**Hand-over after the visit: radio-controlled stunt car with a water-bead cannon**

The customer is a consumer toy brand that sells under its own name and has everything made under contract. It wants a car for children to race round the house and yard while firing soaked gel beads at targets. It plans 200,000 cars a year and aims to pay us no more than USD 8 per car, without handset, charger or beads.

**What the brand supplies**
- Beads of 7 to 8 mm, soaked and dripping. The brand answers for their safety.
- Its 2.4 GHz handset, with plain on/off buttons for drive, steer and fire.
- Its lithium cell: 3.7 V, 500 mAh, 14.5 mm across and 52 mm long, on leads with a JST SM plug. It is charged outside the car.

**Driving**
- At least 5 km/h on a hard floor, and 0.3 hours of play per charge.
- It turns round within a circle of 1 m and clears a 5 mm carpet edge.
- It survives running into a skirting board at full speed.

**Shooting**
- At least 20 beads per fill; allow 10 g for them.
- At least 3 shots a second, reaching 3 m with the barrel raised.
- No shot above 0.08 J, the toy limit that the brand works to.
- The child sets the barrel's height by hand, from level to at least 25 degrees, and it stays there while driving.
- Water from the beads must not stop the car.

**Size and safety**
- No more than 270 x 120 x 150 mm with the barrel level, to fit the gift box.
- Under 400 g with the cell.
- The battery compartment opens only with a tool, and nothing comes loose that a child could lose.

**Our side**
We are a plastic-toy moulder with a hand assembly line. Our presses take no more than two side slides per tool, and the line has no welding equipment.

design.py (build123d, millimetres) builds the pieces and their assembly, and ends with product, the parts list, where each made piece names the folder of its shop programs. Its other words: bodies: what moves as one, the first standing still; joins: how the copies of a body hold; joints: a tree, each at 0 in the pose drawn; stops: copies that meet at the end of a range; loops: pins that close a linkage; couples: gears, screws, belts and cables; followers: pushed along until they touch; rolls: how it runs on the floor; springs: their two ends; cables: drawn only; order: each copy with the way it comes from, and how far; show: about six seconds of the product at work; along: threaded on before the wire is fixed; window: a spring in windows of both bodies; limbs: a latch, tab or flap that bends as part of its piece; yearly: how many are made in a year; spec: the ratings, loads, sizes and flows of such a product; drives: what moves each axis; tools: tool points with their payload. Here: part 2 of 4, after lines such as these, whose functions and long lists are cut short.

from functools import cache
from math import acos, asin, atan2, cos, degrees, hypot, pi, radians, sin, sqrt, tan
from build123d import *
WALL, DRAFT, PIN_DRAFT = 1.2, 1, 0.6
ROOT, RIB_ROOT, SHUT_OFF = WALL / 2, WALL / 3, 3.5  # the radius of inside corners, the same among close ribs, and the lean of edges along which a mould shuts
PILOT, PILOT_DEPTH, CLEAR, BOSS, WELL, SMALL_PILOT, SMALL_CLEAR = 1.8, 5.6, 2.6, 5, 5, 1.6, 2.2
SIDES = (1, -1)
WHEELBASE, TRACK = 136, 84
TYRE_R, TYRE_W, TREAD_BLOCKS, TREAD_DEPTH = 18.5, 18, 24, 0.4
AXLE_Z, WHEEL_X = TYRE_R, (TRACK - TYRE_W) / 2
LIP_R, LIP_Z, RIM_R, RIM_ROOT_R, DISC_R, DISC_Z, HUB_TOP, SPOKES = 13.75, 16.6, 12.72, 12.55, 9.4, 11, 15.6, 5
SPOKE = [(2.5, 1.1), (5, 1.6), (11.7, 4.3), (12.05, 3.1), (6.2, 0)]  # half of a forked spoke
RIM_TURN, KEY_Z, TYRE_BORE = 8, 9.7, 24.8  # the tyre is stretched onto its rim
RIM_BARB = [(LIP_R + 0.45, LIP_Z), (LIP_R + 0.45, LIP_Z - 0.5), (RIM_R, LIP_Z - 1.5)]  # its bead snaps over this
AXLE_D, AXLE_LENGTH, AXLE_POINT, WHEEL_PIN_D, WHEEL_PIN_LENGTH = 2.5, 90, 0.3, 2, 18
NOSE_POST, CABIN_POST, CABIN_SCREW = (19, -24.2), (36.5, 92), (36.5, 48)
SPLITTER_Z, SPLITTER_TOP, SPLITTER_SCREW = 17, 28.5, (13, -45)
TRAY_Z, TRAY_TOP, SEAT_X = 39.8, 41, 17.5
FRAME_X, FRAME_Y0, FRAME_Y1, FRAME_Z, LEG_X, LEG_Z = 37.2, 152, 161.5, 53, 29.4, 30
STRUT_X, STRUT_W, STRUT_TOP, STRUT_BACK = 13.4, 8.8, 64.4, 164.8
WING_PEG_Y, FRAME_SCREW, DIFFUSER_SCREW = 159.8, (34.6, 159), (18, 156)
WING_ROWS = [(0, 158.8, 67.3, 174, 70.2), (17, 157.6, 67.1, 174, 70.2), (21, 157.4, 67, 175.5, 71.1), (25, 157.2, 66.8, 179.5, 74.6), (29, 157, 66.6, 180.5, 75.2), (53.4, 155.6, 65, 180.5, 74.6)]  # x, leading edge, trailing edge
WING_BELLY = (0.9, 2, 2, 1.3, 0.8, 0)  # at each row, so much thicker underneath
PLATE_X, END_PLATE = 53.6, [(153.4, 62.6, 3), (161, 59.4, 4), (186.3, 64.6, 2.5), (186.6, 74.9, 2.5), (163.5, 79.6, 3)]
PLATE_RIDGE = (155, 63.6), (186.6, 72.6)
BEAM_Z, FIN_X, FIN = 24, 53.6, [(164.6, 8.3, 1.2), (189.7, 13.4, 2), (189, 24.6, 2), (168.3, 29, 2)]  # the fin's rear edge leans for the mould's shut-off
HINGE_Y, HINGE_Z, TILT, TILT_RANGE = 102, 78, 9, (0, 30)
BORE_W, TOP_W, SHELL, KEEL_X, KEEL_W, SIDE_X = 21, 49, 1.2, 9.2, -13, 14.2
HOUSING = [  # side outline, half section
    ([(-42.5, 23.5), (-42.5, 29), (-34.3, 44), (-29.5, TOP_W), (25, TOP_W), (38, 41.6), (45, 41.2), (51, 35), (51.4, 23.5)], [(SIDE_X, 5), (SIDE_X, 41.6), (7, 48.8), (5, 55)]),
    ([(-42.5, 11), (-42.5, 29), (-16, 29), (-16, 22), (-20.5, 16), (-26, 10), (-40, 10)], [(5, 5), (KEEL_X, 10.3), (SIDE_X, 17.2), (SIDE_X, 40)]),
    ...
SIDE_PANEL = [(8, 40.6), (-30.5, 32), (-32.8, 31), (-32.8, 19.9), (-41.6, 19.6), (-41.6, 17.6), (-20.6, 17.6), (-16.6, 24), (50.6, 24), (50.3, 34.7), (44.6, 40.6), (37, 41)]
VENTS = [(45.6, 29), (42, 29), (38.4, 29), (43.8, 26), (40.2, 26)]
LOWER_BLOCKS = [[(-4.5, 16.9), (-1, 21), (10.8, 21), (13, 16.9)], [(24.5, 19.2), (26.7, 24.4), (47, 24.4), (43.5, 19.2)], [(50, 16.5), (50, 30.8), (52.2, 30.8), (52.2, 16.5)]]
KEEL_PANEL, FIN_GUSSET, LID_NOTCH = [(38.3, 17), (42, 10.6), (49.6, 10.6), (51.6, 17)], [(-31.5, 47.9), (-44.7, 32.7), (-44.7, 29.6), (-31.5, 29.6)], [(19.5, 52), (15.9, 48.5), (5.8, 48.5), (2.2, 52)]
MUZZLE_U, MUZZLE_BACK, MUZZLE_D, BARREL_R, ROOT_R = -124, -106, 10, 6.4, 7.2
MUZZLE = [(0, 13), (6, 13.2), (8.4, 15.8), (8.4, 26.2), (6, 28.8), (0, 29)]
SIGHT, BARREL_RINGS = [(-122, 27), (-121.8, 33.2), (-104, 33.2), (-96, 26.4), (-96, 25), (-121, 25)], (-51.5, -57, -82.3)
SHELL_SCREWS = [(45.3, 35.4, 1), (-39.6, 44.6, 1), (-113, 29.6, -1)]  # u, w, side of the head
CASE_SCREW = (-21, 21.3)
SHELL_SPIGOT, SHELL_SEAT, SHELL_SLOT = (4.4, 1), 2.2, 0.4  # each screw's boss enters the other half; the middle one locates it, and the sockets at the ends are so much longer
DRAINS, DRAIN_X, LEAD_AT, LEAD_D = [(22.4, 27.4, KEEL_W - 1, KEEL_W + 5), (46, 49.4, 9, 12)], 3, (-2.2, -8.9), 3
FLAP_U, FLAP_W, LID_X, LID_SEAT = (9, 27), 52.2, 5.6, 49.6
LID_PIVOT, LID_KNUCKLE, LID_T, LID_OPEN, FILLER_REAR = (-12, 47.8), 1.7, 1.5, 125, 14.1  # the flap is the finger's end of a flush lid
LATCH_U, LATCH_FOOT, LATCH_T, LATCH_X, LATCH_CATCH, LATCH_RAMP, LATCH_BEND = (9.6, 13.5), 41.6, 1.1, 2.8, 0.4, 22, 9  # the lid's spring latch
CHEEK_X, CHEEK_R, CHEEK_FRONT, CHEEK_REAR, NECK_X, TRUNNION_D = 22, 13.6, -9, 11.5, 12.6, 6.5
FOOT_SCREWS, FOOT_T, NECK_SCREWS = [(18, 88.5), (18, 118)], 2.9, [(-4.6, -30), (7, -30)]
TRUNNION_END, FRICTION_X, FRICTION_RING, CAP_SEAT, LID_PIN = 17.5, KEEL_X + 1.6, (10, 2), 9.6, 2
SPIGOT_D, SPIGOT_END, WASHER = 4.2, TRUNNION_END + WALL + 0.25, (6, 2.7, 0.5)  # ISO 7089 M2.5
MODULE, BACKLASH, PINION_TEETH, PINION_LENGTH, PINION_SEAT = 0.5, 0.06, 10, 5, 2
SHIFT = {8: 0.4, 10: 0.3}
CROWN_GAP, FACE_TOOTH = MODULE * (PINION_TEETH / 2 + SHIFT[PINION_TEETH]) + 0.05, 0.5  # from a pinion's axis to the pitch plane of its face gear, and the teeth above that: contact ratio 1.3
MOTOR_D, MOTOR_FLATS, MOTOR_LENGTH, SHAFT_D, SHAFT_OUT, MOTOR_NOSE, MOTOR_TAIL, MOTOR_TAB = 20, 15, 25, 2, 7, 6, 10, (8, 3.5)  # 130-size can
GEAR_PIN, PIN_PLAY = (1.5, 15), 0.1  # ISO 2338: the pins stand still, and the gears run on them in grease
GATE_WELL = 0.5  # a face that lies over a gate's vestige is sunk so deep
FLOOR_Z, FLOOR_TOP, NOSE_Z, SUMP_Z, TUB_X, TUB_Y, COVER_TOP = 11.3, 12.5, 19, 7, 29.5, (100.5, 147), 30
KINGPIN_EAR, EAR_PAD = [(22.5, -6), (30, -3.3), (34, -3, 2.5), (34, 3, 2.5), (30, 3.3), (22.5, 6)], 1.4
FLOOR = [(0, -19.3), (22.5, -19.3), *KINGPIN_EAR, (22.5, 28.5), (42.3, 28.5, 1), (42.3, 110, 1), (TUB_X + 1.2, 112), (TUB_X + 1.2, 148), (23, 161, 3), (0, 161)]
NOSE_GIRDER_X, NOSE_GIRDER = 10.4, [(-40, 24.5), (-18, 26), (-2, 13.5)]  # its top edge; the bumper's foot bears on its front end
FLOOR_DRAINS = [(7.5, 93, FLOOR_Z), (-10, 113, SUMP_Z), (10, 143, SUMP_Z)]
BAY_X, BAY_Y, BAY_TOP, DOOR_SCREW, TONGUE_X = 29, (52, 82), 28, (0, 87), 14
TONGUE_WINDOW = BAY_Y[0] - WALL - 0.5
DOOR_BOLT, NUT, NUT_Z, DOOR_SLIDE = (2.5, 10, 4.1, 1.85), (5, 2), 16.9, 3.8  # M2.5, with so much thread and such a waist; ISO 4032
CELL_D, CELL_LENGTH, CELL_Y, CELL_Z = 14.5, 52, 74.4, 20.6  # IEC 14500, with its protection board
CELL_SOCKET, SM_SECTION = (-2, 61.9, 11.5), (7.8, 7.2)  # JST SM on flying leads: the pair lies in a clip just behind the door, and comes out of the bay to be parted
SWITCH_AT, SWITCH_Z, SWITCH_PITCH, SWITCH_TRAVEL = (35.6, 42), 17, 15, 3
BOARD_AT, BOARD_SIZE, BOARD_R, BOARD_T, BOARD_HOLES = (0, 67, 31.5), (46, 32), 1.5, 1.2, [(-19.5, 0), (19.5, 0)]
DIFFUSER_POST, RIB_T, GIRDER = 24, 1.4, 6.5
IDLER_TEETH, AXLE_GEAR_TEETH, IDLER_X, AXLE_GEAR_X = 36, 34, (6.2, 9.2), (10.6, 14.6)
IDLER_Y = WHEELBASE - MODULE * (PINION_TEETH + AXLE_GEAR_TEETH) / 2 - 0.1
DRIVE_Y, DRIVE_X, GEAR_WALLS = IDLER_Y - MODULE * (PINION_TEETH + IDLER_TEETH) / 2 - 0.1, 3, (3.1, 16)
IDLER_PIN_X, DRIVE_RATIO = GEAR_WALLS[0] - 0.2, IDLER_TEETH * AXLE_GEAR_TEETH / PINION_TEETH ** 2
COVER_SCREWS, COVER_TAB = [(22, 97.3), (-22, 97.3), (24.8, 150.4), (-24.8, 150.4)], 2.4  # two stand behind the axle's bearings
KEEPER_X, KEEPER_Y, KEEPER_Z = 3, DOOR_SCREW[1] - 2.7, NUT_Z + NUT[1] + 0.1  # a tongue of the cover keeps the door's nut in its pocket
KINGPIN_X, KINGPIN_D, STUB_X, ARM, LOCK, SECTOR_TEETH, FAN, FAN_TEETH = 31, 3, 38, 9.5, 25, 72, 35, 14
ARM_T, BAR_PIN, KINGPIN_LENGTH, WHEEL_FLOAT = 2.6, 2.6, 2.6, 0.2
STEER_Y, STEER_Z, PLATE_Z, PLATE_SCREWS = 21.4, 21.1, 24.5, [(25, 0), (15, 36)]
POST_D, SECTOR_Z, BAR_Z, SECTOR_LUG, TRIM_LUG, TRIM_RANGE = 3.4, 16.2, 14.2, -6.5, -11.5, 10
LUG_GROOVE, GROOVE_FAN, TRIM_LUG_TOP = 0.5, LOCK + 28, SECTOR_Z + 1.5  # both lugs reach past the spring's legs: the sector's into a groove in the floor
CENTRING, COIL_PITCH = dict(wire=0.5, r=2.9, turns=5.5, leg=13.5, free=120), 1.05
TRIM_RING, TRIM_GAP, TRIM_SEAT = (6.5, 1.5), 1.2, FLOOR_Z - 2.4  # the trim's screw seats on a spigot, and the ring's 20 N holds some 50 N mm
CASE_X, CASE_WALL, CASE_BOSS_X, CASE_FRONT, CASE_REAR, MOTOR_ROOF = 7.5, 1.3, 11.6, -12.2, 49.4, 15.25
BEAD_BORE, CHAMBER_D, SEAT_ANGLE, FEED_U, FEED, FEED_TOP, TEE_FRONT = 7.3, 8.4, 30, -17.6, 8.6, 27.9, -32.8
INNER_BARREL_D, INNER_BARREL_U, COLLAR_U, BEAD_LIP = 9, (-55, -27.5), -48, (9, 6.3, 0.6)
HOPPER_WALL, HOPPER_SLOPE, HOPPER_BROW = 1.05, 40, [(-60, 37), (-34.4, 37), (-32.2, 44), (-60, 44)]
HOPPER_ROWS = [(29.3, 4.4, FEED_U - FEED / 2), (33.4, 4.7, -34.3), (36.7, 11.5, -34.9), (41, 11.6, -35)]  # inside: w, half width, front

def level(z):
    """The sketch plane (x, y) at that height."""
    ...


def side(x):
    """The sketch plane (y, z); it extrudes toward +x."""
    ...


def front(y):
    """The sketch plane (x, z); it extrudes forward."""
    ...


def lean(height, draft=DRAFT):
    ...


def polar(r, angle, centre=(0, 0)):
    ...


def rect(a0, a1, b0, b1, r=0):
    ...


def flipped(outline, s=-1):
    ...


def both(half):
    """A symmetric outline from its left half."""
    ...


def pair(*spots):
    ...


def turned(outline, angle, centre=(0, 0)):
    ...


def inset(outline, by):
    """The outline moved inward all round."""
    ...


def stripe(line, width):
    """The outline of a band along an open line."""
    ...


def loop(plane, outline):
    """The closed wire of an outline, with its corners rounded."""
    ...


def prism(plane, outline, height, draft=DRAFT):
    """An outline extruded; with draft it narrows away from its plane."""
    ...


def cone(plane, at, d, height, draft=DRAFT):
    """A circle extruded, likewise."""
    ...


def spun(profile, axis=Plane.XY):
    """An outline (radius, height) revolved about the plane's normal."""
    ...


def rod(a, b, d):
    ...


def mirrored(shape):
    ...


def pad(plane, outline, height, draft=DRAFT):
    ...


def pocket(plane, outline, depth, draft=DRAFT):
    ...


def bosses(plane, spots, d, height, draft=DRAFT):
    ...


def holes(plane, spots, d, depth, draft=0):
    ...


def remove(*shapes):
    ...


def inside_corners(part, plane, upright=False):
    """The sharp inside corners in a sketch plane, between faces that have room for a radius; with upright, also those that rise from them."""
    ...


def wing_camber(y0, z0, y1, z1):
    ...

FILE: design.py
def make_wing():
    sections, rows = [], [(*row, belly) for row, belly in zip(WING_ROWS, WING_BELLY)]
    for x, *edge, belly in [(-r[0], *r[1:]) for r in rows[:0:-1]] + rows:
        top, under = ([Vector(x, y, z + t) for (y, z), t in zip(wing_camber(*edge), heights)] for heights in ((0.55, 1, 0.55), (-0.55 - belly / 10, -1 - belly, -0.55 - belly / 3)))
        sections.append(Wire([Edge.make_three_point_arc(*top), Edge.make_line(top[2], under[2]), Edge.make_three_point_arc(*under[::-1]), Edge.make_line(under[0], top[0])]))
    half, back, top = STRUT_W / 2 - 0.2, FRAME_Y1 - 0.5, WING_ROWS[1][2] + 0.1
    with BuildPart() as wing:
        add(Solid.make_loft(sections, ruled=True))
        add(mirrored(thin_plate(PLATE_X, END_PLATE, *PLATE_RIDGE)))
        # It is cemented to each strut by a pad, a peg and two cheeks
        add(mirrored(prism(level(STRUT_TOP), rect(STRUT_X - half + 0.1, STRUT_X + half - 0.1, 158.3, back + 1), top - STRUT_TOP, 0)))
        for x in (STRUT_X - half + 0.8, STRUT_X + half - 0.8):
            add(mirrored(Solid.make_loft([loop(level(FRAME_Z + 1), rect(x - 0.65, x + 0.65, back + 0.26, back + 1.4)), loop(level(top), rect(x - 0.8, x + 0.8, back - 0.04, STRUT_BACK))], ruled=True)))
        bosses(level(STRUT_TOP), pair((STRUT_X, WING_PEG_Y - 0.4)), 1.6, -2.8, 0)
    return wing.part


def thin_plate(x, outline, a, b):
    """An upright plate that is thickest along the line from a to b, and thins up and down for its draft."""
    section = [(x + 0.85, 0), (x + 0.85 - lean(20, 0.8), 20), (x - 0.85 + lean(20, 0.8), 20), (x - 0.85, 0), (x - 0.85 + lean(20, 0.8), -20), (x + 0.85 - lean(20, 0.8), -20)]
    way = Vector(0, b[0] - a[0], b[1] - a[1])
    start = Face(loop(front(a[0]), section)).moved(Location(Vector(0, 0, a[1]) - way * 0.2))
    return prism(side(x - 2), outline, 4, 0) & Solid.extrude(start, way * 1.4)


def diffuser_beam(wall=0):
    return Solid.make_loft([loop(level(BEAM_Z - wall), inset(rect(-46.5, 46.5, 172, 182), wall * 0.8)), loop(level(32.2 - wall), inset(rect(-43, 43, 175, 180.5), wall * 0.8))], ruled=True)


def diffuser_plate():
    return both([(24, 152), (26, 153.4), (FRAME_X, 153.4), (FRAME_X, 162), (31, 172), (31, 176)])


def fin_section(outer=0.85):
    """Seen from the front, a fin leans in for its draft; its inner face turns at the beam."""
    return [(FIN_X + outer, 6), (FIN_X + outer - 0.3, 31), (FIN_X - 0.9, 31), (FIN_X - 1, BEAM_Z), (FIN_X - 0.75, 6)]


def make_diffuser():
    with BuildPart() as diffuser:
        add(diffuser_beam())
        pad(level(LEG_Z - WALL), diffuser_plate(), WALL, 0)
        remove(diffuser_beam(WALL), prism(level(LEG_Z - WALL), diffuser_plate(), -6, -SHUT_OFF))
        add(mirrored(prism(side(FIN_X - 2), FIN, 4, 0) & prism(front(195), fin_section(), 35, 0)))
        add(mirrored(prism(level(BEAM_Z), rect(45.8, FIN_X, 172.4, 181), WALL, 0)))
        gusset = prism(front(185), [(45.5, 25), (45.8, 22), (47, 19), (FIN_X, 14), (FIN_X, 25)], 15, 0)
        add([half for y in (172.4, 179.5) for half in mirrored(prism(level(BEAM_Z + 0.6), rect(42, FIN_X, y, y + 1.5), -11) & gusset)])
        fillet(inside_corners(diffuser.part, level(BEAM_Z), upright=True), ROOT)
        # Strakes lead from its two bosses to the beam and to the frame's legs
        strakes = [[(DIFFUSER_SCREW[0], 181.5)], [(29, 163.5), (29, 181.5)], [(26.5, 155), (FRAME_X - 0.8, 155)]]
        room = prism(level(BEAM_Z - 1), diffuser_plate(), LEG_Z - BEAM_Z + 0.5, 0) + diffuser_beam(WALL / 2)
        add([half for line in strakes for half in mirrored(prism(level(32), stripe([DIFFUSER_SCREW, *line], RIB_T + 0.1), BEAM_Z + 0.1 - 32, 0.6) & room)])
        bosses(level(LEG_Z - WALL), pair(DIFFUSER_SCREW), BOSS + 1.6, DIFFUSER_POST - LEG_Z + WALL)
        under_plate = [edge for edge in inside_corners(diffuser.part, level(LEG_Z - WALL)) if edge.length > 1.5 * WALL]
        fillet(under_plate + inside_corners(diffuser.part, level(32.2 - WALL), upright=True), RIB_ROOT)
        holes(level(DIFFUSER_POST), pair(DIFFUSER_SCREW), CLEAR, LEG_Z - DIFFUSER_POST)
        holes(level(LEG_Z), pair(FRAME_SCREW), CLEAR, -WALL)
    return diffuser.part


# ======== Wheels: their axis is z, outward, from the tyre's inner edge

def rim_keys(grown=0):
    return [prism(level(LIP_Z - 0.6), turned(rect(RIM_R - 0.6, RIM_R + 0.5 + grown, -0.7 - grown, 0.7 + grown), k * 360 / SPOKES), KEY_Z + 0.6 - LIP_Z - grown) for k in range(SPOKES)]


def make_tyre():
    bore = [(LIP_R + 0.05, TYRE_W - 0.3), (LIP_R + 0.05, LIP_Z + 0.05), *((r + 0.05, z) for r, z in RIM_BARB), (TYRE_BORE / 2, RIM_BARB[-1][1]), (TYRE_BORE / 2 - 0.1, 0)]
    with BuildPart() as tyre:
        add(spun([(TYRE_R, 0, 1.6), (TYRE_R, TYRE_W - 0.5, 1.8), (15.3, TYRE_W + 0.2, 3), *bore]))
        remove(spun([(13.5, -1), (17.1, -1), (16.9, 16.1, 0.6), (15.4, 16.1, 0.6), (14, 14)]), *rim_keys(0.02))  # hollow and keyed
        grooves = [[(-1, 1.2), (0.6, 4.4), (-0.4, 6.6)], [(2.2, 6.6), (0.8, 9), (2.2, 11.4)], [(-0.4, 11.4), (0.6, 13.6), (-1, 16.4)]]
        with PolarLocations(0, TREAD_BLOCKS):
            remove(*[prism(side(TYRE_R - TREAD_DEPTH), stripe(line, 0.8), 1.5, 0) for line in grooves])
    return tyre.part


def rim(hub_end, bore, bore_top):
    with BuildPart() as wheel:
        add(rim_keys())
        add(spun([(RIM_ROOT_R, 2.5), *RIM_BARB[::-1], (LIP_R, LIP_Z), (LIP_R, TYRE_W - 0.2, 0.4), (12.7, TYRE_W - 0.2), (12.2, LIP_Z), (11.5, 15.6), (11.2, DISC_Z), (11.36, 2.5)]))
        bosses(level(DISC_Z), [(0, 0)], 2 * DISC_R, 1.2, 0)  # the brake disc behind the spokes
        fork = SPOKE + [(x, -y) for x, y in SPOKE[-2::-1]]
        dish = prism(front(6), [(0, 9), (13, 9), (13, LIP_Z + 0.3), (5.6, HUB_TOP + 0.3), (3.6, HUB_TOP - 0.6), (0, HUB_TOP - 0.6)], 12, 0)
        with PolarLocations(0, SPOKES):
            add(prism(level(DISC_Z), inset(fork, -0.1), 6.5, 1.5) & dish)
        bosses(level(DISC_Z), [(0, 0)], 8.4, HUB_TOP - 0.8 - DISC_Z, 3)
        bosses(level(DISC_Z), [(0, 0)], 5.4, hub_end - DISC_Z)
        bosses(level(DISC_Z + 2), [(0, 0)], 4.2, HUB_TOP - DISC_Z - 2 + (0 if bore_top > HUB_TOP else 1), 5)
        holes(level(HUB_TOP), [polar(3.15, 360 / SPOKES * (k + 0.5)) for k in range(SPOKES)], 1.2, -1.8)
        remove(spun([(0, hub_end), (bore / 2 + 0.3, hub_end), (bore / 2, hub_end + 0.4), (bore / 2, bore_top), (0, bore_top)]))
    return wheel.part


def make_front_rim():
    return rim(STUB_X + WHEEL_FLOAT - WHEEL_X, WHEEL_PIN_D + 0.2, TYRE_W)


def make_rear_rim():
    return rim(TUB_X + 0.3 - WHEEL_X, AXLE_D - 0.04, AXLE_LENGTH / 2 - WHEEL_X)


# ======== Turret and pedestal, about the hinge: x, u, w

BORE = Plane((0, 0, BORE_W), (1, 0, 0), (0, 1, 0))  # the barrel's axis; heights along it are u


def housing(wall=0):
    """The turret's outer forms on the left of the seam, or the rooms so far inside them."""
    return [prism(side(-wall / 2), inset(outline, wall), 16) & prism(front(60), inset(both(section), wall), 120, 0) for outline, section in HOUSING]


def rounded(room, open_below=False):
    """A room that is open at the seam, with a radius in its corners."""
    floor = room.faces().sort_by(Axis.Z)[0].edges() if open_below else []
    return room.fillet(ROOT, [edge for edge in room.edges() if edge.center().X > 0 and edge not in floor])


def barrel_room(less=0):
    r = [MUZZLE_D / 2 + less, ROOT_R - SHELL + less]
    return spun([(0, MUZZLE_U - 1), (r[0], MUZZLE_U - 1), (r[0], -58), (r[1], -56), (r[1], -38), (0, -38)], BORE)


def hopper_rear(w):
    """The u of the hopper's rear floor at that height."""
    return FEED_U + FEED / 2 + (w - HOPPER_ROWS[0][0]) / tan(radians(HOPPER_SLOPE))


def filler():
    """The opening under the lid. The open lid lies against its front edge."""
    (u, w), angle = LID_PIVOT, radians(LID_OPEN)
    return rect(u - (LID_KNUCKLE + 0.02 - (TOP_W - w) * cos(angle)) / sin(angle), FILLER_REAR, TOP_W - SHELL - 0.3, TOP_W + 4)


def turret_half(s):
    """Built on the left; the right one is mirrored. Screws come in from the side that SHELL_SCREWS names."""
    heads = [p[:2] for p in SHELL_SCREWS if p[2] == s]
    tips = [p[:2] for p in SHELL_SCREWS if p[2] != s]
    with BuildPart() as half:
        add(housing())
        # Armour: side panel, lower blocks, butt plate, keel panel, the fin's gusset, and the notched plate round the filler
        pad(side(SIDE_X - 0.1), SIDE_PANEL, 1, 20)
        add([prism(side(13), block, 1.5, 15) for block in LOWER_BLOCKS])
        pad(side(KEEL_X - 0.1), KEEL_PANEL, 1, 15)
        pad(side(4.1), FIN_GUSSET, 0.9, 5)
        add(prism(side(0), [(-1, LID_SEAT), (25.2, LID_SEAT), (32.4, 45.5), (32.4, 44.6), (10, 44.4)], 13) & prism(front(60), both([(SIDE_X + 0.8, 30), (SIDE_X + 0.8, 41.6), (6, 50.6)]), 120, 0))
        remove(*[prism(front(u + 0.5), [(SIDE_X + 0.4, 40.8), (SIDE_X + 2, 42), (8, 50), (6.7, 48.7)], 1, 0) for u in (-19, -23)])
        pocket(side(SIDE_X), LID_NOTCH, LID_X + 1.2 - SIDE_X)
        holes(side(SIDE_X + 1), VENTS, 2.2, -1.2)
        # Barrel with its rings, rib and rail; muzzle and sight
        rings = [p for u, r in zip(BARREL_RINGS, (ROOT_R, ROOT_R, BARREL_R)) for p in ((r, u + 1), (r + 0.8, u + 0.5), (r + 0.8, u - 0.5), (BARREL_R if u < -55 else r, u - 1.1))]
        add(spun([(0, -44), (ROOT_R, -44), *rings, (BARREL_R, MUZZLE_BACK - 1), (0, MUZZLE_BACK - 1)], BORE))
        pad(side(5.6), rect(MUZZLE_BACK - 1, -57, BORE_W - 0.7, BORE_W + 0.7), 1.6, 5)
        pad(side(6.4), rect(-58, -45, BORE_W - 0.7, BORE_W + 0.7), 1.8, 5)
        pad(side(0), [(-88, 15.6), (-87, 13), (-69, 13), (-69, 15.6)], 2.4)
        add(prism(front(MUZZLE_BACK + 1), both(MUZZLE), 22, 0) & prism(level(5), both([(0, MUZZLE_U - 0.1), (6.8, MUZZLE_U + 0.1), (9, MUZZLE_U + 2), (9, MUZZLE_BACK - 1.5), (7, MUZZLE_BACK), (0, MUZZLE_BACK + 0.2)]), 30, 0))
        pad(side(0), SIGHT, 5.6)
        remove(*[prism(side(9), rect(u - 1.1, u + 1.1, w0, w1, 0.9), -3.3, 2) for u in (-110.5, -115, -119.5) for w0, w1 in ((23.4, 31), (11, 18.6))])
        bosses(side(KEEL_X - 1), [(0, 0)], TRUNNION_D, TRUNNION_END - KEEL_X + 1, PIN_DRAFT)
        bosses(side(KEEL_X - 0.5), [(0, 0)], FRICTION_RING[0] - 0.1, 1.4)  # it centres the friction ring
        bosses(side(TRUNNION_END), [(0, 0)], SPIGOT_D, SPIGOT_END - TRUNNION_END)  # the hinge screw seats on it
        # The inside
        sight = [prism(side(-1), outline, 5.2) for outline in (rect(-120.4, -117, 27.4, 31.8), [(-109, 27.4), (-99.8, 27.4), (-104.6, 31.6), (-109, 31.6)])]
        upper, *rooms = housing(SHELL)
        remove(rounded(upper, open_below=True), *[rounded(room) for room in rooms + sight], barrel_room())
        fillet(inside_corners(half.part, side(KEEL_X)), ROOT)
        add([cone(side(0), at[:2], BOSS + 2.7 * (at[2] == s), 15, -0.6) & housing(SHELL / 2)[k] for at, k in zip(SHELL_SCREWS, (0, 4))])
        add([prism(side(x), rect(*at), CASE_X + 0.1 - x) for x, at in ((SIDE_X - 1, (40, 41.2, 25, 28)), (SIDE_X - 1, (10, 11.2, 25, 28)))])  # ribs beside the launcher's case
        r, u = INNER_BARREL_D / 2 + 0.05, COLLAR_U
        add(spun([(r, u - 1.4), (r, u), (6.4, u), (6.4, u - 1.5)], BORE))  # this collar carries the inner barrel
        bosses(side(SIDE_X - 0.5), [CASE_SCREW], WELL + 2, CASE_BOSS_X - SIDE_X + 0.5)
        holes(side(CASE_BOSS_X), [CASE_SCREW], CLEAR, 3)
        holes(side(16), [CASE_SCREW], WELL, CASE_BOSS_X + SHELL - 16)
        holes(side(0), heads, CLEAR, SHELL_SEAT)
        with BuildSketch(side(0)):
            for at in heads:
                with Locations(at):
                    d = SHELL_SPIGOT[0] + 0.1
                    Circle(d / 2) if at == SHELL_SCREWS[1][:2] else SlotOverall(d + SHELL_SLOT, d)
        extrude(amount=SHELL_SPIGOT[1], mode=Mode.SUBTRACT)
        holes(side(16), heads, WELL + 0.1, SHELL_SEAT - 16, 0.6)
        if s < 0:
            bosses(side(4), [SHELL_SCREWS[1]], BOSS, 1.6, 10)  # covers that screw's tip
            add(prism(side(0), stripe([tips[0], polar(BOSS, 45, tips[0])], BOSS - 0.6), 15, -0.6) & housing(SHELL / 2)[0])  # a web joins the rear boss to the wall
        holes(side(SPIGOT_END), [(0, 0)], PILOT, -8, PIN_DRAFT)
        holes(side(16), [(-31, 36.2)], 1.5, SIDE_X - 16.4)
        pocket(side(0), filler(), LID_X + 0.1, 0.55)
        # A chute leads from the filler over the hopper's rim, and holds the hopper down
        rim, top = HOPPER_ROWS[-1][0] + 0.1, TOP_W - SHELL + 0.1
        u0, u1 = hopper_rear(rim), hopper_rear(top)
        add(prism(side(0), [(u0 - 0.6, rim), (u0 + 1.9, rim), (u0 + 1.9, rim - 2), (u0 + 3.1, rim - 2), (u0 + 3.1, rim + 2.3), (u1 + 0.3, top), (u1 - 1.6, top), (u0 - 0.6, rim + 0.9)], SIDE_X, -0.55) & housing(SHELL / 2)[0])
        add(prism(side(12), rect(LID_PIVOT[0] - 2.4, LID_PIVOT[0] + 2.4, LID_PIVOT[1] - 2.2, LID_PIVOT[1] + 2), LID_X + 0.1 - 12) & (housing(SHELL / 2)[0] + prism(side(0), rect(-20, 0, 44.5, 53), LID_X + 2.5, 0)))
        holes(side(LID_X), [LID_PIVOT], LID_PIN + 0.2, 1.6)
        if s > 0:
            holes(side(KEEL_X), [LEAD_AT], LEAD_D, -SHELL)
        remove(*[prism(side(0), rect(*drain), DRAIN_X) for drain in DRAINS])
        split(bisect_by=Plane.YZ)
        bosses(side(0), tips, SHELL_SPIGOT[0], -SHELL_SPIGOT[1], 3)
        holes(side(-SHELL_SPIGOT[1]), tips, PILOT, PILOT_DEPTH - 0.2)
        if s < 0:
            mirror(about=Plane.YZ, mode=Mode.REPLACE)
    return half.part


def make_turret_left():
    return turret_half(1)


def make_turret_right():
    return turret_half(-1)


def make_hopper_lid():
    """Its latch is a U, whose nib clicks under the filler's rear edge; the ramp that lets go is steep, so a finger under the flap opens it."""
    (u, w), r, (u0, u1), (f0, f1), t, low = LID_PIVOT, LID_KNUCKLE, LATCH_U, FLAP_U, LATCH_T, LID_SEAT + 0.02
    plate = [(u - r, w + r, r - 0.1), (u - r, w - r, r - 0.1), (u + r, w - r, r - 0.1), (u + r, w + r - LID_T), (f0 + 1.5, w + r - LID_T), (f0 + 1.5, FLAP_W - WALL), (FILLER_REAR + 0.3, FLAP_W - WALL), (FILLER_REAR + 0.3, low),
             (FILLER_REAR + 1.8, low), (FILLER_REAR + 2.2, FLAP_W - WALL), (f1, FLAP_W - WALL), (f1, FLAP_W, 0.5), (f0, FLAP_W, 0.5), (f0, w + r)]
    edge, rise = TOP_W - SHELL, 1 / tan(radians(LATCH_RAMP))
    nib_u, nib_w, top = FILLER_REAR + LATCH_CATCH, edge - LATCH_CATCH * rise, edge + (FILLER_REAR - u1) * rise
    latch = [(u0, low), (u0 + t, low), (u0 + t, LATCH_FOOT + t, 0.8), (u1 - t, LATCH_FOOT + t, 0.8), (u1 - t, top), (u1, top),
             (nib_u, nib_w), (nib_u, nib_w - 0.2), (u1, nib_w - 2.6), (u1, LATCH_FOOT, 1.9), (u0, LATCH_FOOT, 1.9)]
    with BuildPart() as lid:
        for s in SIDES:
            pad(side(0), plate, s * LID_X, 0.55)
            pad(side(0), latch, s * LATCH_X, 0)
        bosses(side(-LID_X - 1.4), [LID_PIVOT], LID_PIN, 2 * LID_X + 2.8, 0)
    return lid.part


def cheek_outline():
    rise = [sqrt(CHEEK_R ** 2 - u ** 2) for u in (CHEEK_FRONT, CHEEK_REAR)]
    return [(CHEEK_FRONT, -rise[0]), (1, -CHEEK_R - 2.4, 11), (CHEEK_REAR, -rise[1] - 1.5), (CHEEK_REAR, rise[1] + 1.5), (1, CHEEK_R + 2.4, 11), (CHEEK_FRONT, rise[0])]


def pedestal_forms(wall=0):
    floor = TRAY_TOP - HINGE_Z
    inner = KEEL_X + 0.4 - wall
    cheek = prism(side(inner), inset(cheek_outline(), wall), CHEEK_X - 1.4 - inner - wall / 2)
    return [cheek, prism(side(-wall), inset(rect(CHEEK_FRONT + 0.2, CHEEK_REAR - 0.2, floor - 4 * wall, -9 + 2 * wall), wall), NECK_X, SHUT_OFF if wall else DRAFT)]


def keel_sweep():
    """The room of the keel from level to its highest; its edges stop on the neck."""
    top = turned([(-40, KEEL_W), (40, KEEL_W)], -TILT_RANGE[1])
    knee = (KEEL_W * tan(radians(TILT_RANGE[1] / 2)), KEEL_W)
    return prism(side(KEEL_X + 0.4), inset([(-40, KEEL_W), knee, top[1], (40, 30), (-40, 30)], 0.1), -KEEL_X - 1.4, -SHUT_OFF)


def pedestal_half(s):
    floor = TRAY_TOP - HINGE_Z
    with BuildPart() as half:
        add(pedestal_forms())
        pad(side(CHEEK_X - 1.4), inset(cheek_outline(), lean(CHEEK_X - KEEL_X - 1.8)), 1.4, 45)
        foot = [p[1] - HINGE_Y for p in FOOT_SCREWS]
        pad(side(0), rect(foot[0] - 3.5, foot[1] + 3.5, floor, floor + FOOT_T + 0.15), FOOT_SCREWS[0][0] + 3, 0.5)
        fillet(inside_corners(half.part, level(floor + FOOT_T + 0.1)), ROOT)
        remove(*pedestal_forms(WALL), keel_sweep())
        # Bearing, seat of the cap, screws
        bosses(side(CHEEK_X - 1), [(0, 0)], FRICTION_RING[0] + 3.5, FRICTION_X - CHEEK_X + 1, 0.6)
        holes(side(FRICTION_X), [(0, 0)], TRUNNION_D + 0.15, TRUNNION_END + 0.2 - FRICTION_X, 0.5)
        holes(side(CHEEK_X), [(0, 0)], CAP_SEAT, TRUNNION_END + 0.2 + WALL - CHEEK_X)
        holes(side(CHEEK_X), [(0, 0)], SPIGOT_D + 0.3, -8)
        bosses(side(NECK_X - 1), NECK_SCREWS, BOSS + (2.8 if s < 0 else 0), 1 - NECK_X)
        add([prism(side(NECK_X - 1), rect(*sorted((u, wall)), w - 2.3, w + 2.3), 1 - NECK_X) for (u, w), wall in zip(NECK_SCREWS, (CHEEK_FRONT + 0.8, CHEEK_REAR - 0.8))])
        fillet(inside_corners(half.part, side(CHEEK_X - 1.4 - WALL / 2)), RIB_ROOT)
        fillet(inside_corners(half.part, side(NECK_X - WALL), upright=True), ROOT)
        if s < 0:
            holes(side(NECK_X), NECK_SCREWS, WELL + 0.1, WALL - NECK_X, 0.6)
        holes(side(0), NECK_SCREWS, CLEAR if s < 0 else PILOT, 9.5, PIN_DRAFT)
        x = FOOT_SCREWS[0][0]
        remove(*[prism(level(floor - 1), [(x - 1.3, u - 1.3, 1.2), (x + 5, u - 1.45), (x + 5, u + 1.45), (x - 1.3, u + 1.3, 1.2)], FOOT_T + 2, 0) for u in foot])
        if s < 0:
            mirror(about=Plane.YZ, mode=Mode.REPLACE)
    return half.part


def make_pedestal_left():
    return pedestal_half(1)


def make_pedestal_right():
    return pedestal_half(-1)


def make_hinge_cap():
    """A plug of hard TPE: its bead is squeezed 5% in the seat, and a fingernail lifts it out. Its axis is z, from the cheek's face."""
    r = CAP_SEAT / 2
    with BuildPart() as cap:
        add(spun([(0, 5.4), (2.3, 5.4), (2.9, 4.8), (3, 3.3), (6.2, 3.3), (6.8, 2.7), (6.9, 1.2), (7.5, 1.2), (7.7, 0), (r + 0.05, 0), (r + 0.05, -0.6), (r + 0.25, -1), (r + 0.25, -2), (r - 0.3, -2.8),
                  (r - 1.2, -2.8), (r - 1.3, 1.6), (1.6, 1.7), (1.5, 4), (0, 4)]))
    return cap.part


# ======== Gears: their axis is z, and a tooth lies on x

def gear_wire(teeth, shift, z=0, module=MODULE, only=None, phase=0):
    """Involute teeth of 20 degrees; with only, so many of them on a plain disc."""
    pitch = module * teeth / 2
    base, root, tip = pitch * cos(radians(20)), pitch + module * (shift - 1.25), pitch + module * (shift + (0.78 if teeth < 12 else 1))
    involute = lambda r: sqrt(r * r - base * base) / base - acos(base / r)
    half = lambda r: degrees((pi / 2 + 2 * shift * tan(radians(20)) - BACKLASH / MODULE) / teeth + involute(pitch) - involute(max(r, base)))
    foot, count, edges = max(base, root), only or teeth, []
    for k in range(count):
        middle = phase + k * 360 / teeth
        at = lambda r, s: (*polar(r, middle + s * half(r)), z)
        for s in SIDES:
            edges.append(Edge.make_three_point_arc(at(foot, s), at(foot + 0.45 * (tip - foot), s), at(tip, s)))
            edges += [Edge.make_line(at(root, s), at(foot, s))] if foot > root else []
        following = phase + (360 if k == count - 1 else (k + 1) * 360 / teeth)
        edges += [Edge.make_line(at(tip, -1), at(tip, 1)), Edge.make_three_point_arc(at(root, 1), (*polar(root, (middle + following) / 2), z), (*polar(root, following - half(root)), z))]
    return Wire.combine(edges)[0]


def spur(teeth, shift, z0, z1, **how):
    extrude(Face(gear_wire(teeth, shift, z0, **how)), z1 - z0, dir=(0, 0, 1))


def face_teeth(teeth, z, angles):
    """Teeth that stand on a face, with their pitch plane at z."""
    r, tooth = MODULE * teeth / 2, lambda w: [(-w - 0.24, z - 0.65), (w + 0.24, z - 0.65), (w - 0.18, z + FACE_TOOTH), (-w + 0.18, z + FACE_TOOTH)]
    one = Solid.make_loft([loop(side(r - 0.45), tooth(0.3)), loop(side(r + 0.85), tooth(0.28))], ruled=True)
    add([one.rotate(Axis.Z, angle) for angle in angles])


def hub_bore(d, z0, z1):
    remove(spun([(0, z0), (d / 2 + 0.2, z0), (d / 2, z0 + 0.3), (d / 2, z1), (0, z1)]))


def make_pinion():
    with BuildPart() as pinion:
        spur(PINION_TEETH, SHIFT[PINION_TEETH], 0, PINION_LENGTH)
        hub_bore(SHAFT_D - 0.05, 0, PINION_LENGTH)  # pressed on the shaft's knurl
    return pinion.part


def make_idler():
    """z is the car's x."""
    (z0, z1), hub = IDLER_X, GEAR_WALLS[0] + WALL + 0.3
    with BuildPart() as idler:
        spur(IDLER_TEETH, -SHIFT[PINION_TEETH], z0, z1)
        spur(PINION_TEETH, SHIFT[PINION_TEETH], z1, GEAR_WALLS[1] - 0.25)
        remove(spun([(3.4, z0), (7, z0), (6.9, z0 + 1.4), (3.5, z0 + 1.4)]))
        bosses(level(z0), [(0, 0)], 4.2, hub - z0)
        hub_bore(GEAR_PIN[0] + PIN_PLAY, hub, GEAR_WALLS[1])
    return idler.part


def make_axle_gear():
    z0, z1 = AXLE_GEAR_X
    with BuildPart() as gear:
        spur(AXLE_GEAR_TEETH, -SHIFT[PINION_TEETH], z0, z1)
        remove(spun([(2.9, z1), (6.5, z1), (6.4, z0 + 1.8), (3, z0 + 1.8)]))
        bosses(level(z1), [(0, 0)], 5.2, 1)
        hub_bore(AXLE_D - 0.05, z0, z1 + 1)  # pressed on the axle's knurl
    return gear.part


# ======== Chassis, drive and steering

def bay_form(wall=0):
    """The battery bay's room, or a form so far outside it."""
    return prism(level(FLOOR_Z), inset(rect(-BAY_X - 0.3, BAY_X + 0.3, BAY_Y[0] - 0.3, BAY_Y[1] + 0.3), -wall), BAY_TOP - FLOOR_Z + wall)


def screw_wells():
    """Hollow posts that take screws from below: place, foot and top."""
    return [(at, z0, z1) for spot, z0, z1 in ((NOSE_POST, NOSE_Z, TRAY_TOP), (CABIN_POST, FLOOR_Z, TRAY_Z), (DIFFUSER_SCREW, FLOOR_Z, DIFFUSER_POST)) for at in pair(spot)]


def tub(z, height, wall=0):
    return prism(level(z), inset(rect(-TUB_X, TUB_X, *TUB_Y, 2), wall), height, 0.8 if wall > 0 else DRAFT)

def tub_walls(height):
    """The lengthwise walls of the rear gearbox, from the axle's height up or down, and the saddles in them."""
    add([prism(level(AXLE_Z + height), rect(x - 0.08, x + WALL + 0.08, y0, y1), -height, 0.6)
         for x, y0, y1 in ((GEAR_WALLS[0] + 0.1, TUB_Y[0] + 1, TUB_Y[1] - 1), (GEAR_WALLS[1], IDLER_Y - 6, TUB_Y[1] - 1), (DRIVE_X - MOTOR_LENGTH - WALL - 0.2, DRIVE_Y - 6.5, DRIVE_Y + 8))])
    blocks = [rect(x0, x1, IDLER_Y - 1.2, IDLER_Y + 2.4) for x0, x1 in ((IDLER_PIN_X - 1.4, GEAR_WALLS[0] + 0.5), (GEAR_WALLS[1] + 0.5, IDLER_PIN_X + GEAR_PIN[1] + 1.4))]  # they keep the idler's pin in
    blocks += [flipped(rect(TUB_X - 3, TUB_X - 0.6, WHEELBASE - 2.4, WHEELBASE + 2.4), s) for s in SIDES]  # the axle's bearings
    add([prism(level(AXLE_Z + height), block, -height, 0.6) for block in blocks])
    holes(side(-40), [(WHEELBASE, AXLE_Z)], AXLE_D + 0.15, 80)
    holes(side(IDLER_PIN_X - 0.15), [(IDLER_Y, AXLE_Z)], GEAR_PIN[0] + 0.03, GEAR_PIN[1] + 0.3)
    holes(side(0), [(DRIVE_Y, AXLE_Z)], MOTOR_NOSE + 0.1, 6)
    holes(side(-26), [(DRIVE_Y, AXLE_Z)], MOTOR_TAIL + 0.1, 6)


def steering_walls(z0):
    """The two walls that hold the steering motor by its bosses."""
    add([prism(level(z0), rect(-x, x, y - 0.08, y + WALL + 0.08), STEER_Z - z0, 0.6) for x, y in ((10.6, STEER_Y - WALL - 0.2), (6.5, STEER_Y + MOTOR_LENGTH + 0.2))])
    holes(front(STEER_Y + 1), [(0, STEER_Z)], MOTOR_NOSE + 0.1, 3.5)
    holes(front(STEER_Y + MOTOR_LENGTH + 3), [(0, STEER_Z)], MOTOR_TAIL + 0.1, 4)


def trim_lug(grown=0):
    half = CENTRING["r"] - CENTRING["wire"] / 2 + grown
    return rect(-half, half, -1 - grown, 1 + grown, 0.9 + grown)


def door_screw_slot(grown=0):
    """The room in which the captive screw hangs while the door slides."""
    x, y = DOOR_SCREW
    return inset(rect(x - 1.6, x + 1.6, y - 1.6, y + DOOR_SLIDE + 1.6, 1.4), -grown)


def make_chassis():
    with BuildPart() as chassis:
        pad(level(FLOOR_Z), both(FLOOR), WALL, 0)
        # Nose, wheel-house walls and sides
        pad(level(NOSE_Z), both([(17, -47.5, 2), (23.5, -29, 2), (23.5, -19.4)]), WALL, 0)
        pad(side(-22.5), [(-19.4, FLOOR_TOP - 0.5), (-17.9, FLOOR_TOP - 0.5), (-18.4, NOSE_Z + 1), (-19.9, NOSE_Z + 1)], 45, 0)
        add([prism(level(FLOOR_TOP), flipped(outline, s), height, 0.6) for s in SIDES for outline, height in ((rect(22.6, 42.2, 28.6, 30.2), 20), (rect(40.7, 42.2, 30, 108), 3.2))])
        fillet(inside_corners(chassis.part, level(NOSE_Z)), ROOT)
        # Girders lead a knock on the nose into the floor, and pads stiffen the kingpins' ears
        (y0, _), *_, (y1, _) = NOSE_GIRDER
        girder = prism(side(-30), [(y0 - 1, NOSE_Z + 0.5), (y0 - 1, NOSE_GIRDER[0][1]), *NOSE_GIRDER, (y1, FLOOR_TOP - 0.5), (-18.6, FLOOR_TOP - 0.5), (-18.9, NOSE_Z + 0.5)], 60, 0)
        add(mirrored(girder & prism(level(FLOOR_TOP - 0.5), rect(NOSE_GIRDER_X - 0.75, NOSE_GIRDER_X + 0.75, y0 - 0.1, y1), 16, 0.6)))
        add(mirrored(prism(level(FLOOR_Z), [(15, -4), *KINGPIN_EAR, (15, 4)], -EAR_PAD)))
        # Battery bay, with the rib for the cell, the clip for its connector, and a hatch that this passes
        add(bay_form(WALL))
        remove(bay_form())
        pad(level(BAY_TOP), rect(-18, 18, CELL_Y - CELL_D / 2 - 1.5, CELL_Y - CELL_D / 2), -9, 0.6)
        add(mirrored(prism(level(BAY_TOP), rect(CELL_LENGTH / 2 + 0.3, BAY_X + 0.5, CELL_Y - 0.7, CELL_Y + 0.7), -11, 0.6)))
        x, y, z = CELL_SOCKET
        pad(level(BAY_TOP), rect(x + 7.2, x + 8.8, BAY_Y[0] - 0.8, CELL_Y - CELL_D / 2 - 0.03), z + 1.5 - BAY_TOP, 0.6)
        fillet(inside_corners(chassis.part, level(BAY_TOP), upright=True), ROOT)
        pocket(level(z), rect(x + 6, x + 10, y - SM_SECTION[0] / 2 - 0.02, y + SM_SECTION[0] / 2 + 0.02), SM_SECTION[1] + 0.05, 0.5)
        pocket(level(BAY_TOP), rect(19.6, 28, BAY_Y[0] + 1.2, BAY_Y[0] + 9.8, 0.5), WALL, 0)
        # Rear gearbox
        add([tub(FLOOR_TOP, AXLE_Z - FLOOR_TOP, -lean(AXLE_Z - FLOOR_TOP)), tub(FLOOR_Z, SUMP_Z - FLOOR_Z)])
        remove(tub(AXLE_Z, SUMP_Z + WALL - AXLE_Z, WALL))
        tub_walls(SUMP_Z + WALL - AXLE_Z)
        add([prism(level(SUMP_Z + WALL), rect(x, x + 1.2, DRIVE_Y - 7, DRIVE_Y + 7), AXLE_Z - MOTOR_FLATS / 2 - 0.05 - SUMP_Z - WALL) for x in (-17, -4)])
        # Steering: motor cradle, the sector's post, its stops, and slides for the tie bar
        steering_walls(FLOOR_TOP)
        add([prism(level(FLOOR_TOP), rect(-7, 7, STEER_Y + y, STEER_Y + y + 1.2), STEER_Z - MOTOR_FLATS / 2 - 0.05 - FLOOR_TOP) for y in (5, 18)])
        bosses(level(FLOOR_TOP), [(0, 0)], 4.8, SECTOR_Z - 0.02 - FLOOR_TOP, 0.6)
        pad(level(FLOOR_TOP), rect(-1, 1, ARM + 3.6, STEER_Y - WALL), SECTOR_Z - 0.02 - FLOOR_TOP, 0.6)  # it carries the sector's rim under the pinion
        bosses(level(FLOOR_Z), [(0, 0)], SPIGOT_D, TRIM_SEAT - FLOOR_Z)
        bosses(level(FLOOR_TOP), [(0, 0)], POST_D, PLATE_Z + 1.2 - FLOOR_TOP, 0.5)
        x, y = polar(8, 90 - FAN - LOCK - degrees(asin(1.3 / 8)))
        bosses(level(FLOOR_TOP), pair((x, y)), 2.7, 5.2, 0.6)
        add(mirrored(prism(level(FLOOR_TOP), stripe([(x, y), (x + 2, y - 6)], 1.6), 5, 0.6)))
        add([prism(level(FLOOR_TOP), rect(x - 0.6, x + 0.6, 5, 13), BAR_Z - 0.1 - FLOOR_TOP) for x in (16, -16)])
        holes(level(FLOOR_TOP), pair((KINGPIN_X, 0)), KINGPIN_D + 0.15, -WALL - EAR_PAD)
        remove(*[prism(level(FLOOR_Z), turned([(x, y + TRIM_LUG, r) for x, y, r in trim_lug(0.1)], a), WALL, 0) for a in (-TRIM_RANGE, 0, TRIM_RANGE)])
        # Posts, bosses and screw wells
        x, y = SWITCH_AT
        posts = [(pair(*PLATE_SCREWS), PLATE_Z, PILOT, 10), (COVER_SCREWS, AXLE_Z, PILOT, 6.2), ([(x, y + s * SWITCH_PITCH / 2) for s in SIDES], SWITCH_Z, SMALL_PILOT, SWITCH_Z - FLOOR_Z)]
        add([cone(level(FLOOR_TOP), at, BOSS + 0.3, top - FLOOR_TOP) for spots, top, _, _ in posts for at in spots])
        add([prism(level(FLOOR_TOP), rect(u - 2, u + 2, min(v, TUB_Y[1] - 0.5), max(v, TUB_Y[0] + 0.5)), AXLE_Z - FLOOR_TOP) for u, v in COVER_SCREWS])
        remove(*[cone(level(top), at, d, -depth, PIN_DRAFT) for spots, top, d, depth in posts for at in spots])
        holes(level(TRIM_SEAT), [(0, 0)], PILOT, PILOT_DEPTH + 0.6)
        add([prism(level(FLOOR_TOP), door_screw_slot(WALL + 0.1), NUT_Z - FLOOR_TOP), cone(level(FLOOR_TOP), DOOR_SCREW, 8, NUT_Z + NUT[1] - FLOOR_TOP)])
        remove(prism(level(FLOOR_Z), door_screw_slot(), NUT_Z - WALL - FLOOR_Z), prism(level(NUT_Z), turned(hexagon(NUT[0] - 0.04), 0, DOOR_SCREW), NUT[1], 0))
        holes(level(NUT_Z), [DOOR_SCREW], DOOR_BOLT[0] + 0.2, -WALL)
        remove(*[cone(level(at[2]), at, 2.5, WALL, 0) for at in FLOOR_DRAINS])
        board = [(BOARD_AT[0] + u, BOARD_AT[1] + v) for u, v in BOARD_HOLES]
        bosses(level(BAY_TOP + WALL), board, BOSS, BOARD_AT[2] - BAY_TOP - WALL)
        bosses(level(BAY_TOP + WALL), [(0, BOARD_AT[1] + s * (BOARD_SIZE[1] / 2 - 1.6)) for s in SIDES], 2, BOARD_AT[2] - BAY_TOP - WALL)
        bosses(level(BAY_TOP), board, BOSS - 0.6, -1.8)
        holes(level(BOARD_AT[2]), board, PILOT, BAY_TOP - 1.8 - BOARD_AT[2])
        add([cone(level(z0), at, WELL + 2 * WALL + lean(z1 - z0, 1.2), z1 - z0, 0.6) for at, z0, z1 in screw_wells()])
        add(mirrored(prism(level(FLOOR_TOP), rect(CABIN_POST[0], 41.4, CABIN_POST[1] - 3, CABIN_POST[1] + 3), 3.2, 0.6)))  # ties the cabin's wells to the sides
        remove(*[cone(level(z0), at, WELL + lean(z1 - z0, 1.2), z1 - z0 - WALL, 0.6) for at, z0, z1 in screw_wells()])
        remove(*[cone(level(z1), at, CLEAR, -WALL, 0) for at, _, z1 in screw_wells()], *[cone(level(NOSE_Z), at, CLEAR, WALL, 0) for at in pair(SPLITTER_SCREW)])
        pocket(level(FLOOR_Z), rect(x - 1.9, x + 1.9, y - 3.4, y + 3.4), WALL, 0)
        pocket(level(NOSE_Z + WALL), rect(-3.5, 3.5, -43.5, -40, 1), -GATE_WELL, 20)  # under the bumper's gate
        fillet(inside_corners(chassis.part, level(SUMP_Z + WALL), upright=True), ROOT)
        fillet([edge for edge in inside_corners(chassis.part, level(FLOOR_Z)) if edge.center().Y > BAY_Y[1]], ROOT)  # round the sump
        for z in (FLOOR_TOP, NOSE_Z + WALL):  # the centring spring lies close round the sector's post
            fillet([edge for edge in inside_corners(chassis.part, level(z)) if (edge @ 0.5 - Vector(0, 0, FLOOR_TOP)).length > CENTRING["r"]], ROOT)
        r, z = -SECTOR_LUG, FLOOR_TOP - LUG_GROOVE  # the groove for the sector's lug
        groove = spun([(r - 1.5, FLOOR_TOP), (r - 1.3, z), (r + 1.5, z), (r + 1.7, FLOOR_TOP)])
        remove(groove & prism(level(FLOOR_TOP), [(0, 0), polar(3 * r, -90 - GROOVE_FAN), polar(3 * r, -90 + GROOVE_FAN)], -LUG_GROOVE, 20))
        for x in (TONGUE_X, -TONGUE_X):  # windows for the door's tongues, which lie on the floor
            pocket(level(FLOOR_Z), rect(x - 4.3, x + 4.3, TONGUE_WINDOW, BAY_Y[0] + 1), WALL, 0)
            pocket(level(FLOOR_TOP), rect(x - 4.3, x + 4.3, TONGUE_WINDOW - 1, BAY_Y[0] + 1), 1.9, 0)
    return chassis.part


def make_battery_door():
    y0 = BAY_Y[0] + 0.4
    with BuildPart() as door:
        pad(level(FLOOR_Z), rect(-BAY_X - 2, BAY_X + 2, y0, DOOR_SCREW[1] + 4, 2), -WALL, 0)
        pad(level(FLOOR_Z), door_screw_slot(1.6), -WALL, 0)
        add([prism(side(x - 4), [(y0, FLOOR_Z), (y0 + 1.6, FLOOR_Z), (y0 + 1.5, FLOOR_TOP + 1.7), (y0 - 3, FLOOR_TOP + 1.7), (y0 - 3.4, FLOOR_TOP + 0.9), (y0 - 3, FLOOR_TOP + 0.1), (y0, FLOOR_TOP + 0.1)], 8, 0) for x in (TONGUE_X, -TONGUE_X)])
        add([prism(level(FLOOR_Z), rect(x - 0.6, x + 0.6, CELL_Y - 4, CELL_Y + 2.5), CELL_Z - CELL_D / 2 - 0.05 - FLOOR_Z) for x in (16, -16)])
        holes(level(FLOOR_Z), [DOOR_SCREW], DOOR_BOLT[3] + 0.25, -WALL)  # narrower than the screw's thread
    return door.part


def keeper():
    """The plan of the cover's tongue."""
    return both([(KEEPER_X, KEEPER_Y, 1.5), (KEEPER_X, TUB_Y[0] + 0.8)])


def make_gearbox_cover():
    height = COVER_TOP - AXLE_Z
    with BuildPart() as cover:
        add(tub(AXLE_Z, height))
        add([prism(level(AXLE_Z), rect(x - 3.7, x + 3.7, min(y - 3.2, TUB_Y[1] - 4), max(y + 3.2, TUB_Y[0] + 4), 3), COVER_TAB) for x, y in COVER_SCREWS])
        gusset = prism(side(-40), [(TUB_Y[1] - 1, AXLE_Z), (TUB_Y[1] - 1, AXLE_Z + 9), (TUB_Y[1] + 4.2, AXLE_Z + COVER_TAB - 0.3), (TUB_Y[1] + 4.2, AXLE_Z)], 80, 0)
        add([gusset & prism(level(AXLE_Z + 1), rect(x + s * 3 - 0.6, x + s * 3 + 0.6, TUB_Y[1] - 0.8, y + 0.2), 9, 0.6) for x, y in COVER_SCREWS[2:] for s in SIDES])
        # The tongue over the door's nut, and its gusset
        pad(level(KEEPER_Z), keeper(), AXLE_Z + COVER_TAB - KEEPER_Z)
        y0, y1 = DOOR_SCREW[1] + 2.5, TUB_Y[0] + 0.8
        gusset = prism(side(-KEEPER_X), [(y0, KEEPER_Z), (y0, AXLE_Z + COVER_TAB - 0.3), (y1, COVER_TOP - WALL), (y1, KEEPER_Z)], 2 * KEEPER_X, 0)
        add(gusset & prism(level(KEEPER_Z + 1), rect(-0.6, 0.6, y0 - 1, y1), 9, 0.6))
        remove(tub(AXLE_Z, height - WALL, WALL))
        tub_walls(height - WALL)
        add([prism(level(COVER_TOP - WALL), rect(x, x + 1.2, DRIVE_Y - 7, DRIVE_Y + 7), AXLE_Z + MOTOR_FLATS / 2 + 0.05 - COVER_TOP + WALL) for x in (-19.5, -1.5)])
        fillet(inside_corners(cover.part, level(COVER_TOP - WALL), upright=True), ROOT)
        remove(*[prism(level(COVER_TOP), rect(x - 0.8, x + 0.8, DRIVE_Y - 6, DRIVE_Y + 6, 0.7), -WALL, 0) for x in (-15.5, -12, -8.5, -5)])  # vents
        pocket(level(COVER_TOP), rect(-27.4, -21, TUB_Y[0] + 2.1, DRIVE_Y - 6.7, 1), -WALL - ROOT, 0)  # the motor's leads
        holes(level(AXLE_Z), COVER_SCREWS, CLEAR, COVER_TAB)
        holes(level(AXLE_Z), [DOOR_SCREW], DOOR_BOLT[0] + 0.5, COVER_TAB)
    return cover.part


def make_rear_axle():
    with BuildPart() as axle:
        Cylinder(AXLE_D / 2, AXLE_LENGTH)
        chamfer(axle.edges().filter_by(GeomType.CIRCLE), AXLE_POINT)
    return axle.part


def wheel_pin_profile():
    r = WHEEL_PIN_D / 2
    return [(0, -WHEEL_PIN_LENGTH), (r - 0.25, -WHEEL_PIN_LENGTH), (r, 0.4 - WHEEL_PIN_LENGTH), (r, 0), (1.9, 0), (1.9, 0.6), (1.4, 1), (0, 1)]


def make_wheel_pin():
    """Its head is the front wheel's centre cap; z = 0 under the head."""
    with BuildPart() as pin:
        add(spun(wheel_pin_profile()))
    return pin.part


def make_knuckle():
    """The left one, about its kingpin at the axle's height; turned over, it is the right one."""
    shoulder = AXLE_Z - FLOOR_TOP - 0.1
    end, bottom = shoulder + KINGPIN_LENGTH, WHEEL_X + HUB_TOP + WHEEL_FLOAT - WHEEL_PIN_LENGTH - KINGPIN_X  # the wheel's pin is pressed home on the bottom of its bore
    with BuildPart() as knuckle:
        for s in SIDES:
            bosses(level(0), [(0, 0)], 4.3, s * shoulder, 0.6)
            add(spun([(0, s * shoulder), (KINGPIN_D / 2, s * shoulder), (KINGPIN_D / 2, s * (end - 0.3)), (KINGPIN_D / 2 - 0.3, s * end), (0, s * end)]))
        bosses(side(0), [(0, 0)], 4.1, STUB_X - KINGPIN_X, 0)
        pad(level(-ARM_T / 2), both([(2.1, 0), (2.1, 3), (1.6, ARM)]), ARM_T, 0)
        bosses(level(-ARM_T / 2), [(0, ARM)], BAR_PIN + 2.2, ARM_T, 0)
        holes(level(-ARM_T / 2), [(0, ARM)], BAR_PIN + 0.2, ARM_T)
        r, x = WHEEL_PIN_D / 2 - 0.04, STUB_X - KINGPIN_X
        remove(spun([(0, x), (r + 0.3, x), (r, x - 0.4), (r, bottom), (0, bottom)], Plane.YZ))
    return knuckle.part


def make_tie_bar():
    r, z = BAR_PIN / 2, AXLE_Z - ARM_T / 2
    with BuildPart() as bar:
        pad(level(BAR_Z), rect(-KINGPIN_X, KINGPIN_X, ARM - 1.8, ARM + 1.8), 1.8, 0)
        pad(level(BAR_Z), rect(-4, 4, ARM - 3.2, ARM + 3.2, 2), 1.8, 0)
        bosses(level(BAR_Z), pair((KINGPIN_X, ARM)), 4, z - 0.15 - BAR_Z)
        add([spun([(0, z - 0.2), (r, z - 0.2), (r, z + ARM_T), (r - 0.3, z + ARM_T + 0.3), (0, z + ARM_T + 0.3)]).moved(Location((s * KINGPIN_X, ARM))) for s in SIDES])
        pocket(level(BAR_Z), rect(-1.28, 1.28, ARM - 1.8, ARM + 1.8, 1.2), 1.8, 0)
    return bar.part


def make_steering_sector():
    pitch, r = STEER_Z - CROWN_GAP, MODULE * SECTOR_TEETH / 2 + 1.2
    with BuildPart() as sector:
        add(cone(level(SECTOR_Z), (0, 0), 2 * r, pitch - 0.62 - SECTOR_Z, 0) & prism(level(SECTOR_Z), [(0, 0), polar(2 * r, 90 - FAN), polar(2 * r, 90 + FAN)], 2, 0))
        pad(level(SECTOR_Z), rect(-2.5, 2.5, SECTOR_LUG - 1, 0, 0.9), pitch - 0.62 - SECTOR_Z, 0)
        bosses(level(SECTOR_Z), [(0, 0)], 6.2, PLATE_Z - 0.15 - SECTOR_Z)
        face_teeth(SECTOR_TEETH, pitch, [90 + (k + 0.5) * 360 / SECTOR_TEETH for k in range(-FAN_TEETH // 2, FAN_TEETH // 2)])
        pad(level(SECTOR_Z), [(x, y + SECTOR_LUG, r) for x, y, r in trim_lug()], FLOOR_TOP - LUG_GROOVE + 0.2 - SECTOR_Z, 0)
        bosses(level(SECTOR_Z), [(0, ARM)], 2.4, -2.4, 0)
        holes(level(SECTOR_Z), [(0, 0)], POST_D + 0.06, 9, 0.5)
    return sector.part


def make_trim_lever():
    """Its hub is a cup, in which a rubber ring presses on the chassis."""
    top, cup = FLOOR_Z - 0.1, TRIM_RING[0] + 2 * TRIM_RING[1] + 0.4
    with BuildPart() as lever:
        pad(level(top), both([(3.8, 0), (3.8, -8), (6, -10), (6, -14, 1), (1.5, -17.5, 1)]), -WALL, 0)
        bosses(level(top), [(0, 0)], cup + 2 * WALL, TRIM_SEAT + 0.02 - top)
        pad(level(top), [(x, y + TRIM_LUG, r) for x, y, r in trim_lug()], TRIM_LUG_TOP - top, 0)
        pad(level(top - WALL), rect(-0.7, 0.7, -16.5, -5.5, 0.5), -2, 2)
        holes(level(top), [(0, 0)], cup, FLOOR_Z - TRIM_GAP - top)
        holes(level(top), [(0, 0)], SPIGOT_D + 0.15, TRIM_SEAT - top)
    return lever.part


def hairpin_tips(wire, r, turns, leg, **_):
    return [(r, -leg, wire / 2 + 0.03), (-r, -leg, wire / 2 + turns * wire * COIL_PITCH - 0.03)]


def hairpin(wire, r, turns, leg, **_):
    with BuildPart() as spring:
        add(spun(rect(r - wire / 2, r + wire / 2, 0, (turns * COIL_PITCH + 1) * wire, wire * 0.4)))
        add([rod((x, 0.2, z), (x, y, z), wire - 0.02) for x, y, z in hairpin_tips(wire, r, turns, leg)])
    return spring.part


def make_centring_spring():
    return hairpin(**CENTRING)


def steering_hood(wall=0, draft=DRAFT):
    """The room over the steering motor, or a form so far outside it."""
    return prism(level(PLATE_Z), inset(rect(-10.2, 10.2, STEER_Y - 0.6, STEER_Y + MOTOR_LENGTH + 0.6), -wall), STEER_Z + MOTOR_FLATS / 2 + 0.05 - PLATE_Z + wall, draft)


def make_steering_plate():
    y, ear = STEER_Y + MOTOR_LENGTH, [(20.5, -4.5), (30, -2.9), (33.7, -2.7, 2.4), (33.7, 2.7, 2.4), (30, 2.9), (20.5, 4.5)]
    with BuildPart() as plate:
        pad(level(PLATE_Z), both([*ear, (13, 9), (13, 29), (18.5, 32.5, 2), (18.5, 39.5, 3), (11, 39.5)]), WALL, 0)
        add(mirrored(prism(level(PLATE_Z), ear, 2 * WALL, 0)))
        add(steering_hood(WALL))
        remove(steering_hood())
        fillet([edge for edge in inside_corners(plate.part, level(STEER_Z + MOTOR_FLATS / 2 + 0.05)) if abs(edge.center().X) > MOTOR_D / 2], ROOT)  # the motor's ends fill the other two
        steering_walls(STEER_Z + MOTOR_FLATS / 2 + 0.5)
        pocket(level(35), rect(6.7, 14, y - 0.5, y + 6), -14)  # the motor's leads
        add([prism(level(PLATE_Z + WALL), stripe([(x, s * y) for x, y in ((-31.5, 2.25), (-21, 3.75), (21, 3.75), (31.5, 2.25))], WALL), 3 * WALL, 0.6) for s in SIDES])  # ribs from ear to ear
        fillet([edge for edge in inside_corners(plate.part, level(PLATE_Z + WALL)) if not 4 < edge.center().Y < 5], ROOT)  # behind the rear rib the plate runs out
        holes(level(PLATE_Z), pair((KINGPIN_X, 0)), KINGPIN_D + 0.15, 2 * WALL)
        holes(level(PLATE_Z), [(0, 0)], POST_D - 0.1, WALL)
        holes(level(PLATE_Z), pair(*PLATE_SCREWS), CLEAR, 2 * WALL)
    return plate.part


def make_board():
    with BuildPart() as board:
        with BuildSketch():
            RectangleRounded(*BOARD_SIZE, BOARD_R)
            with Locations(*BOARD_HOLES):
                Circle(CLEAR / 2, mode=Mode.SUBTRACT)
        extrude(amount=BOARD_T)
    return board.part
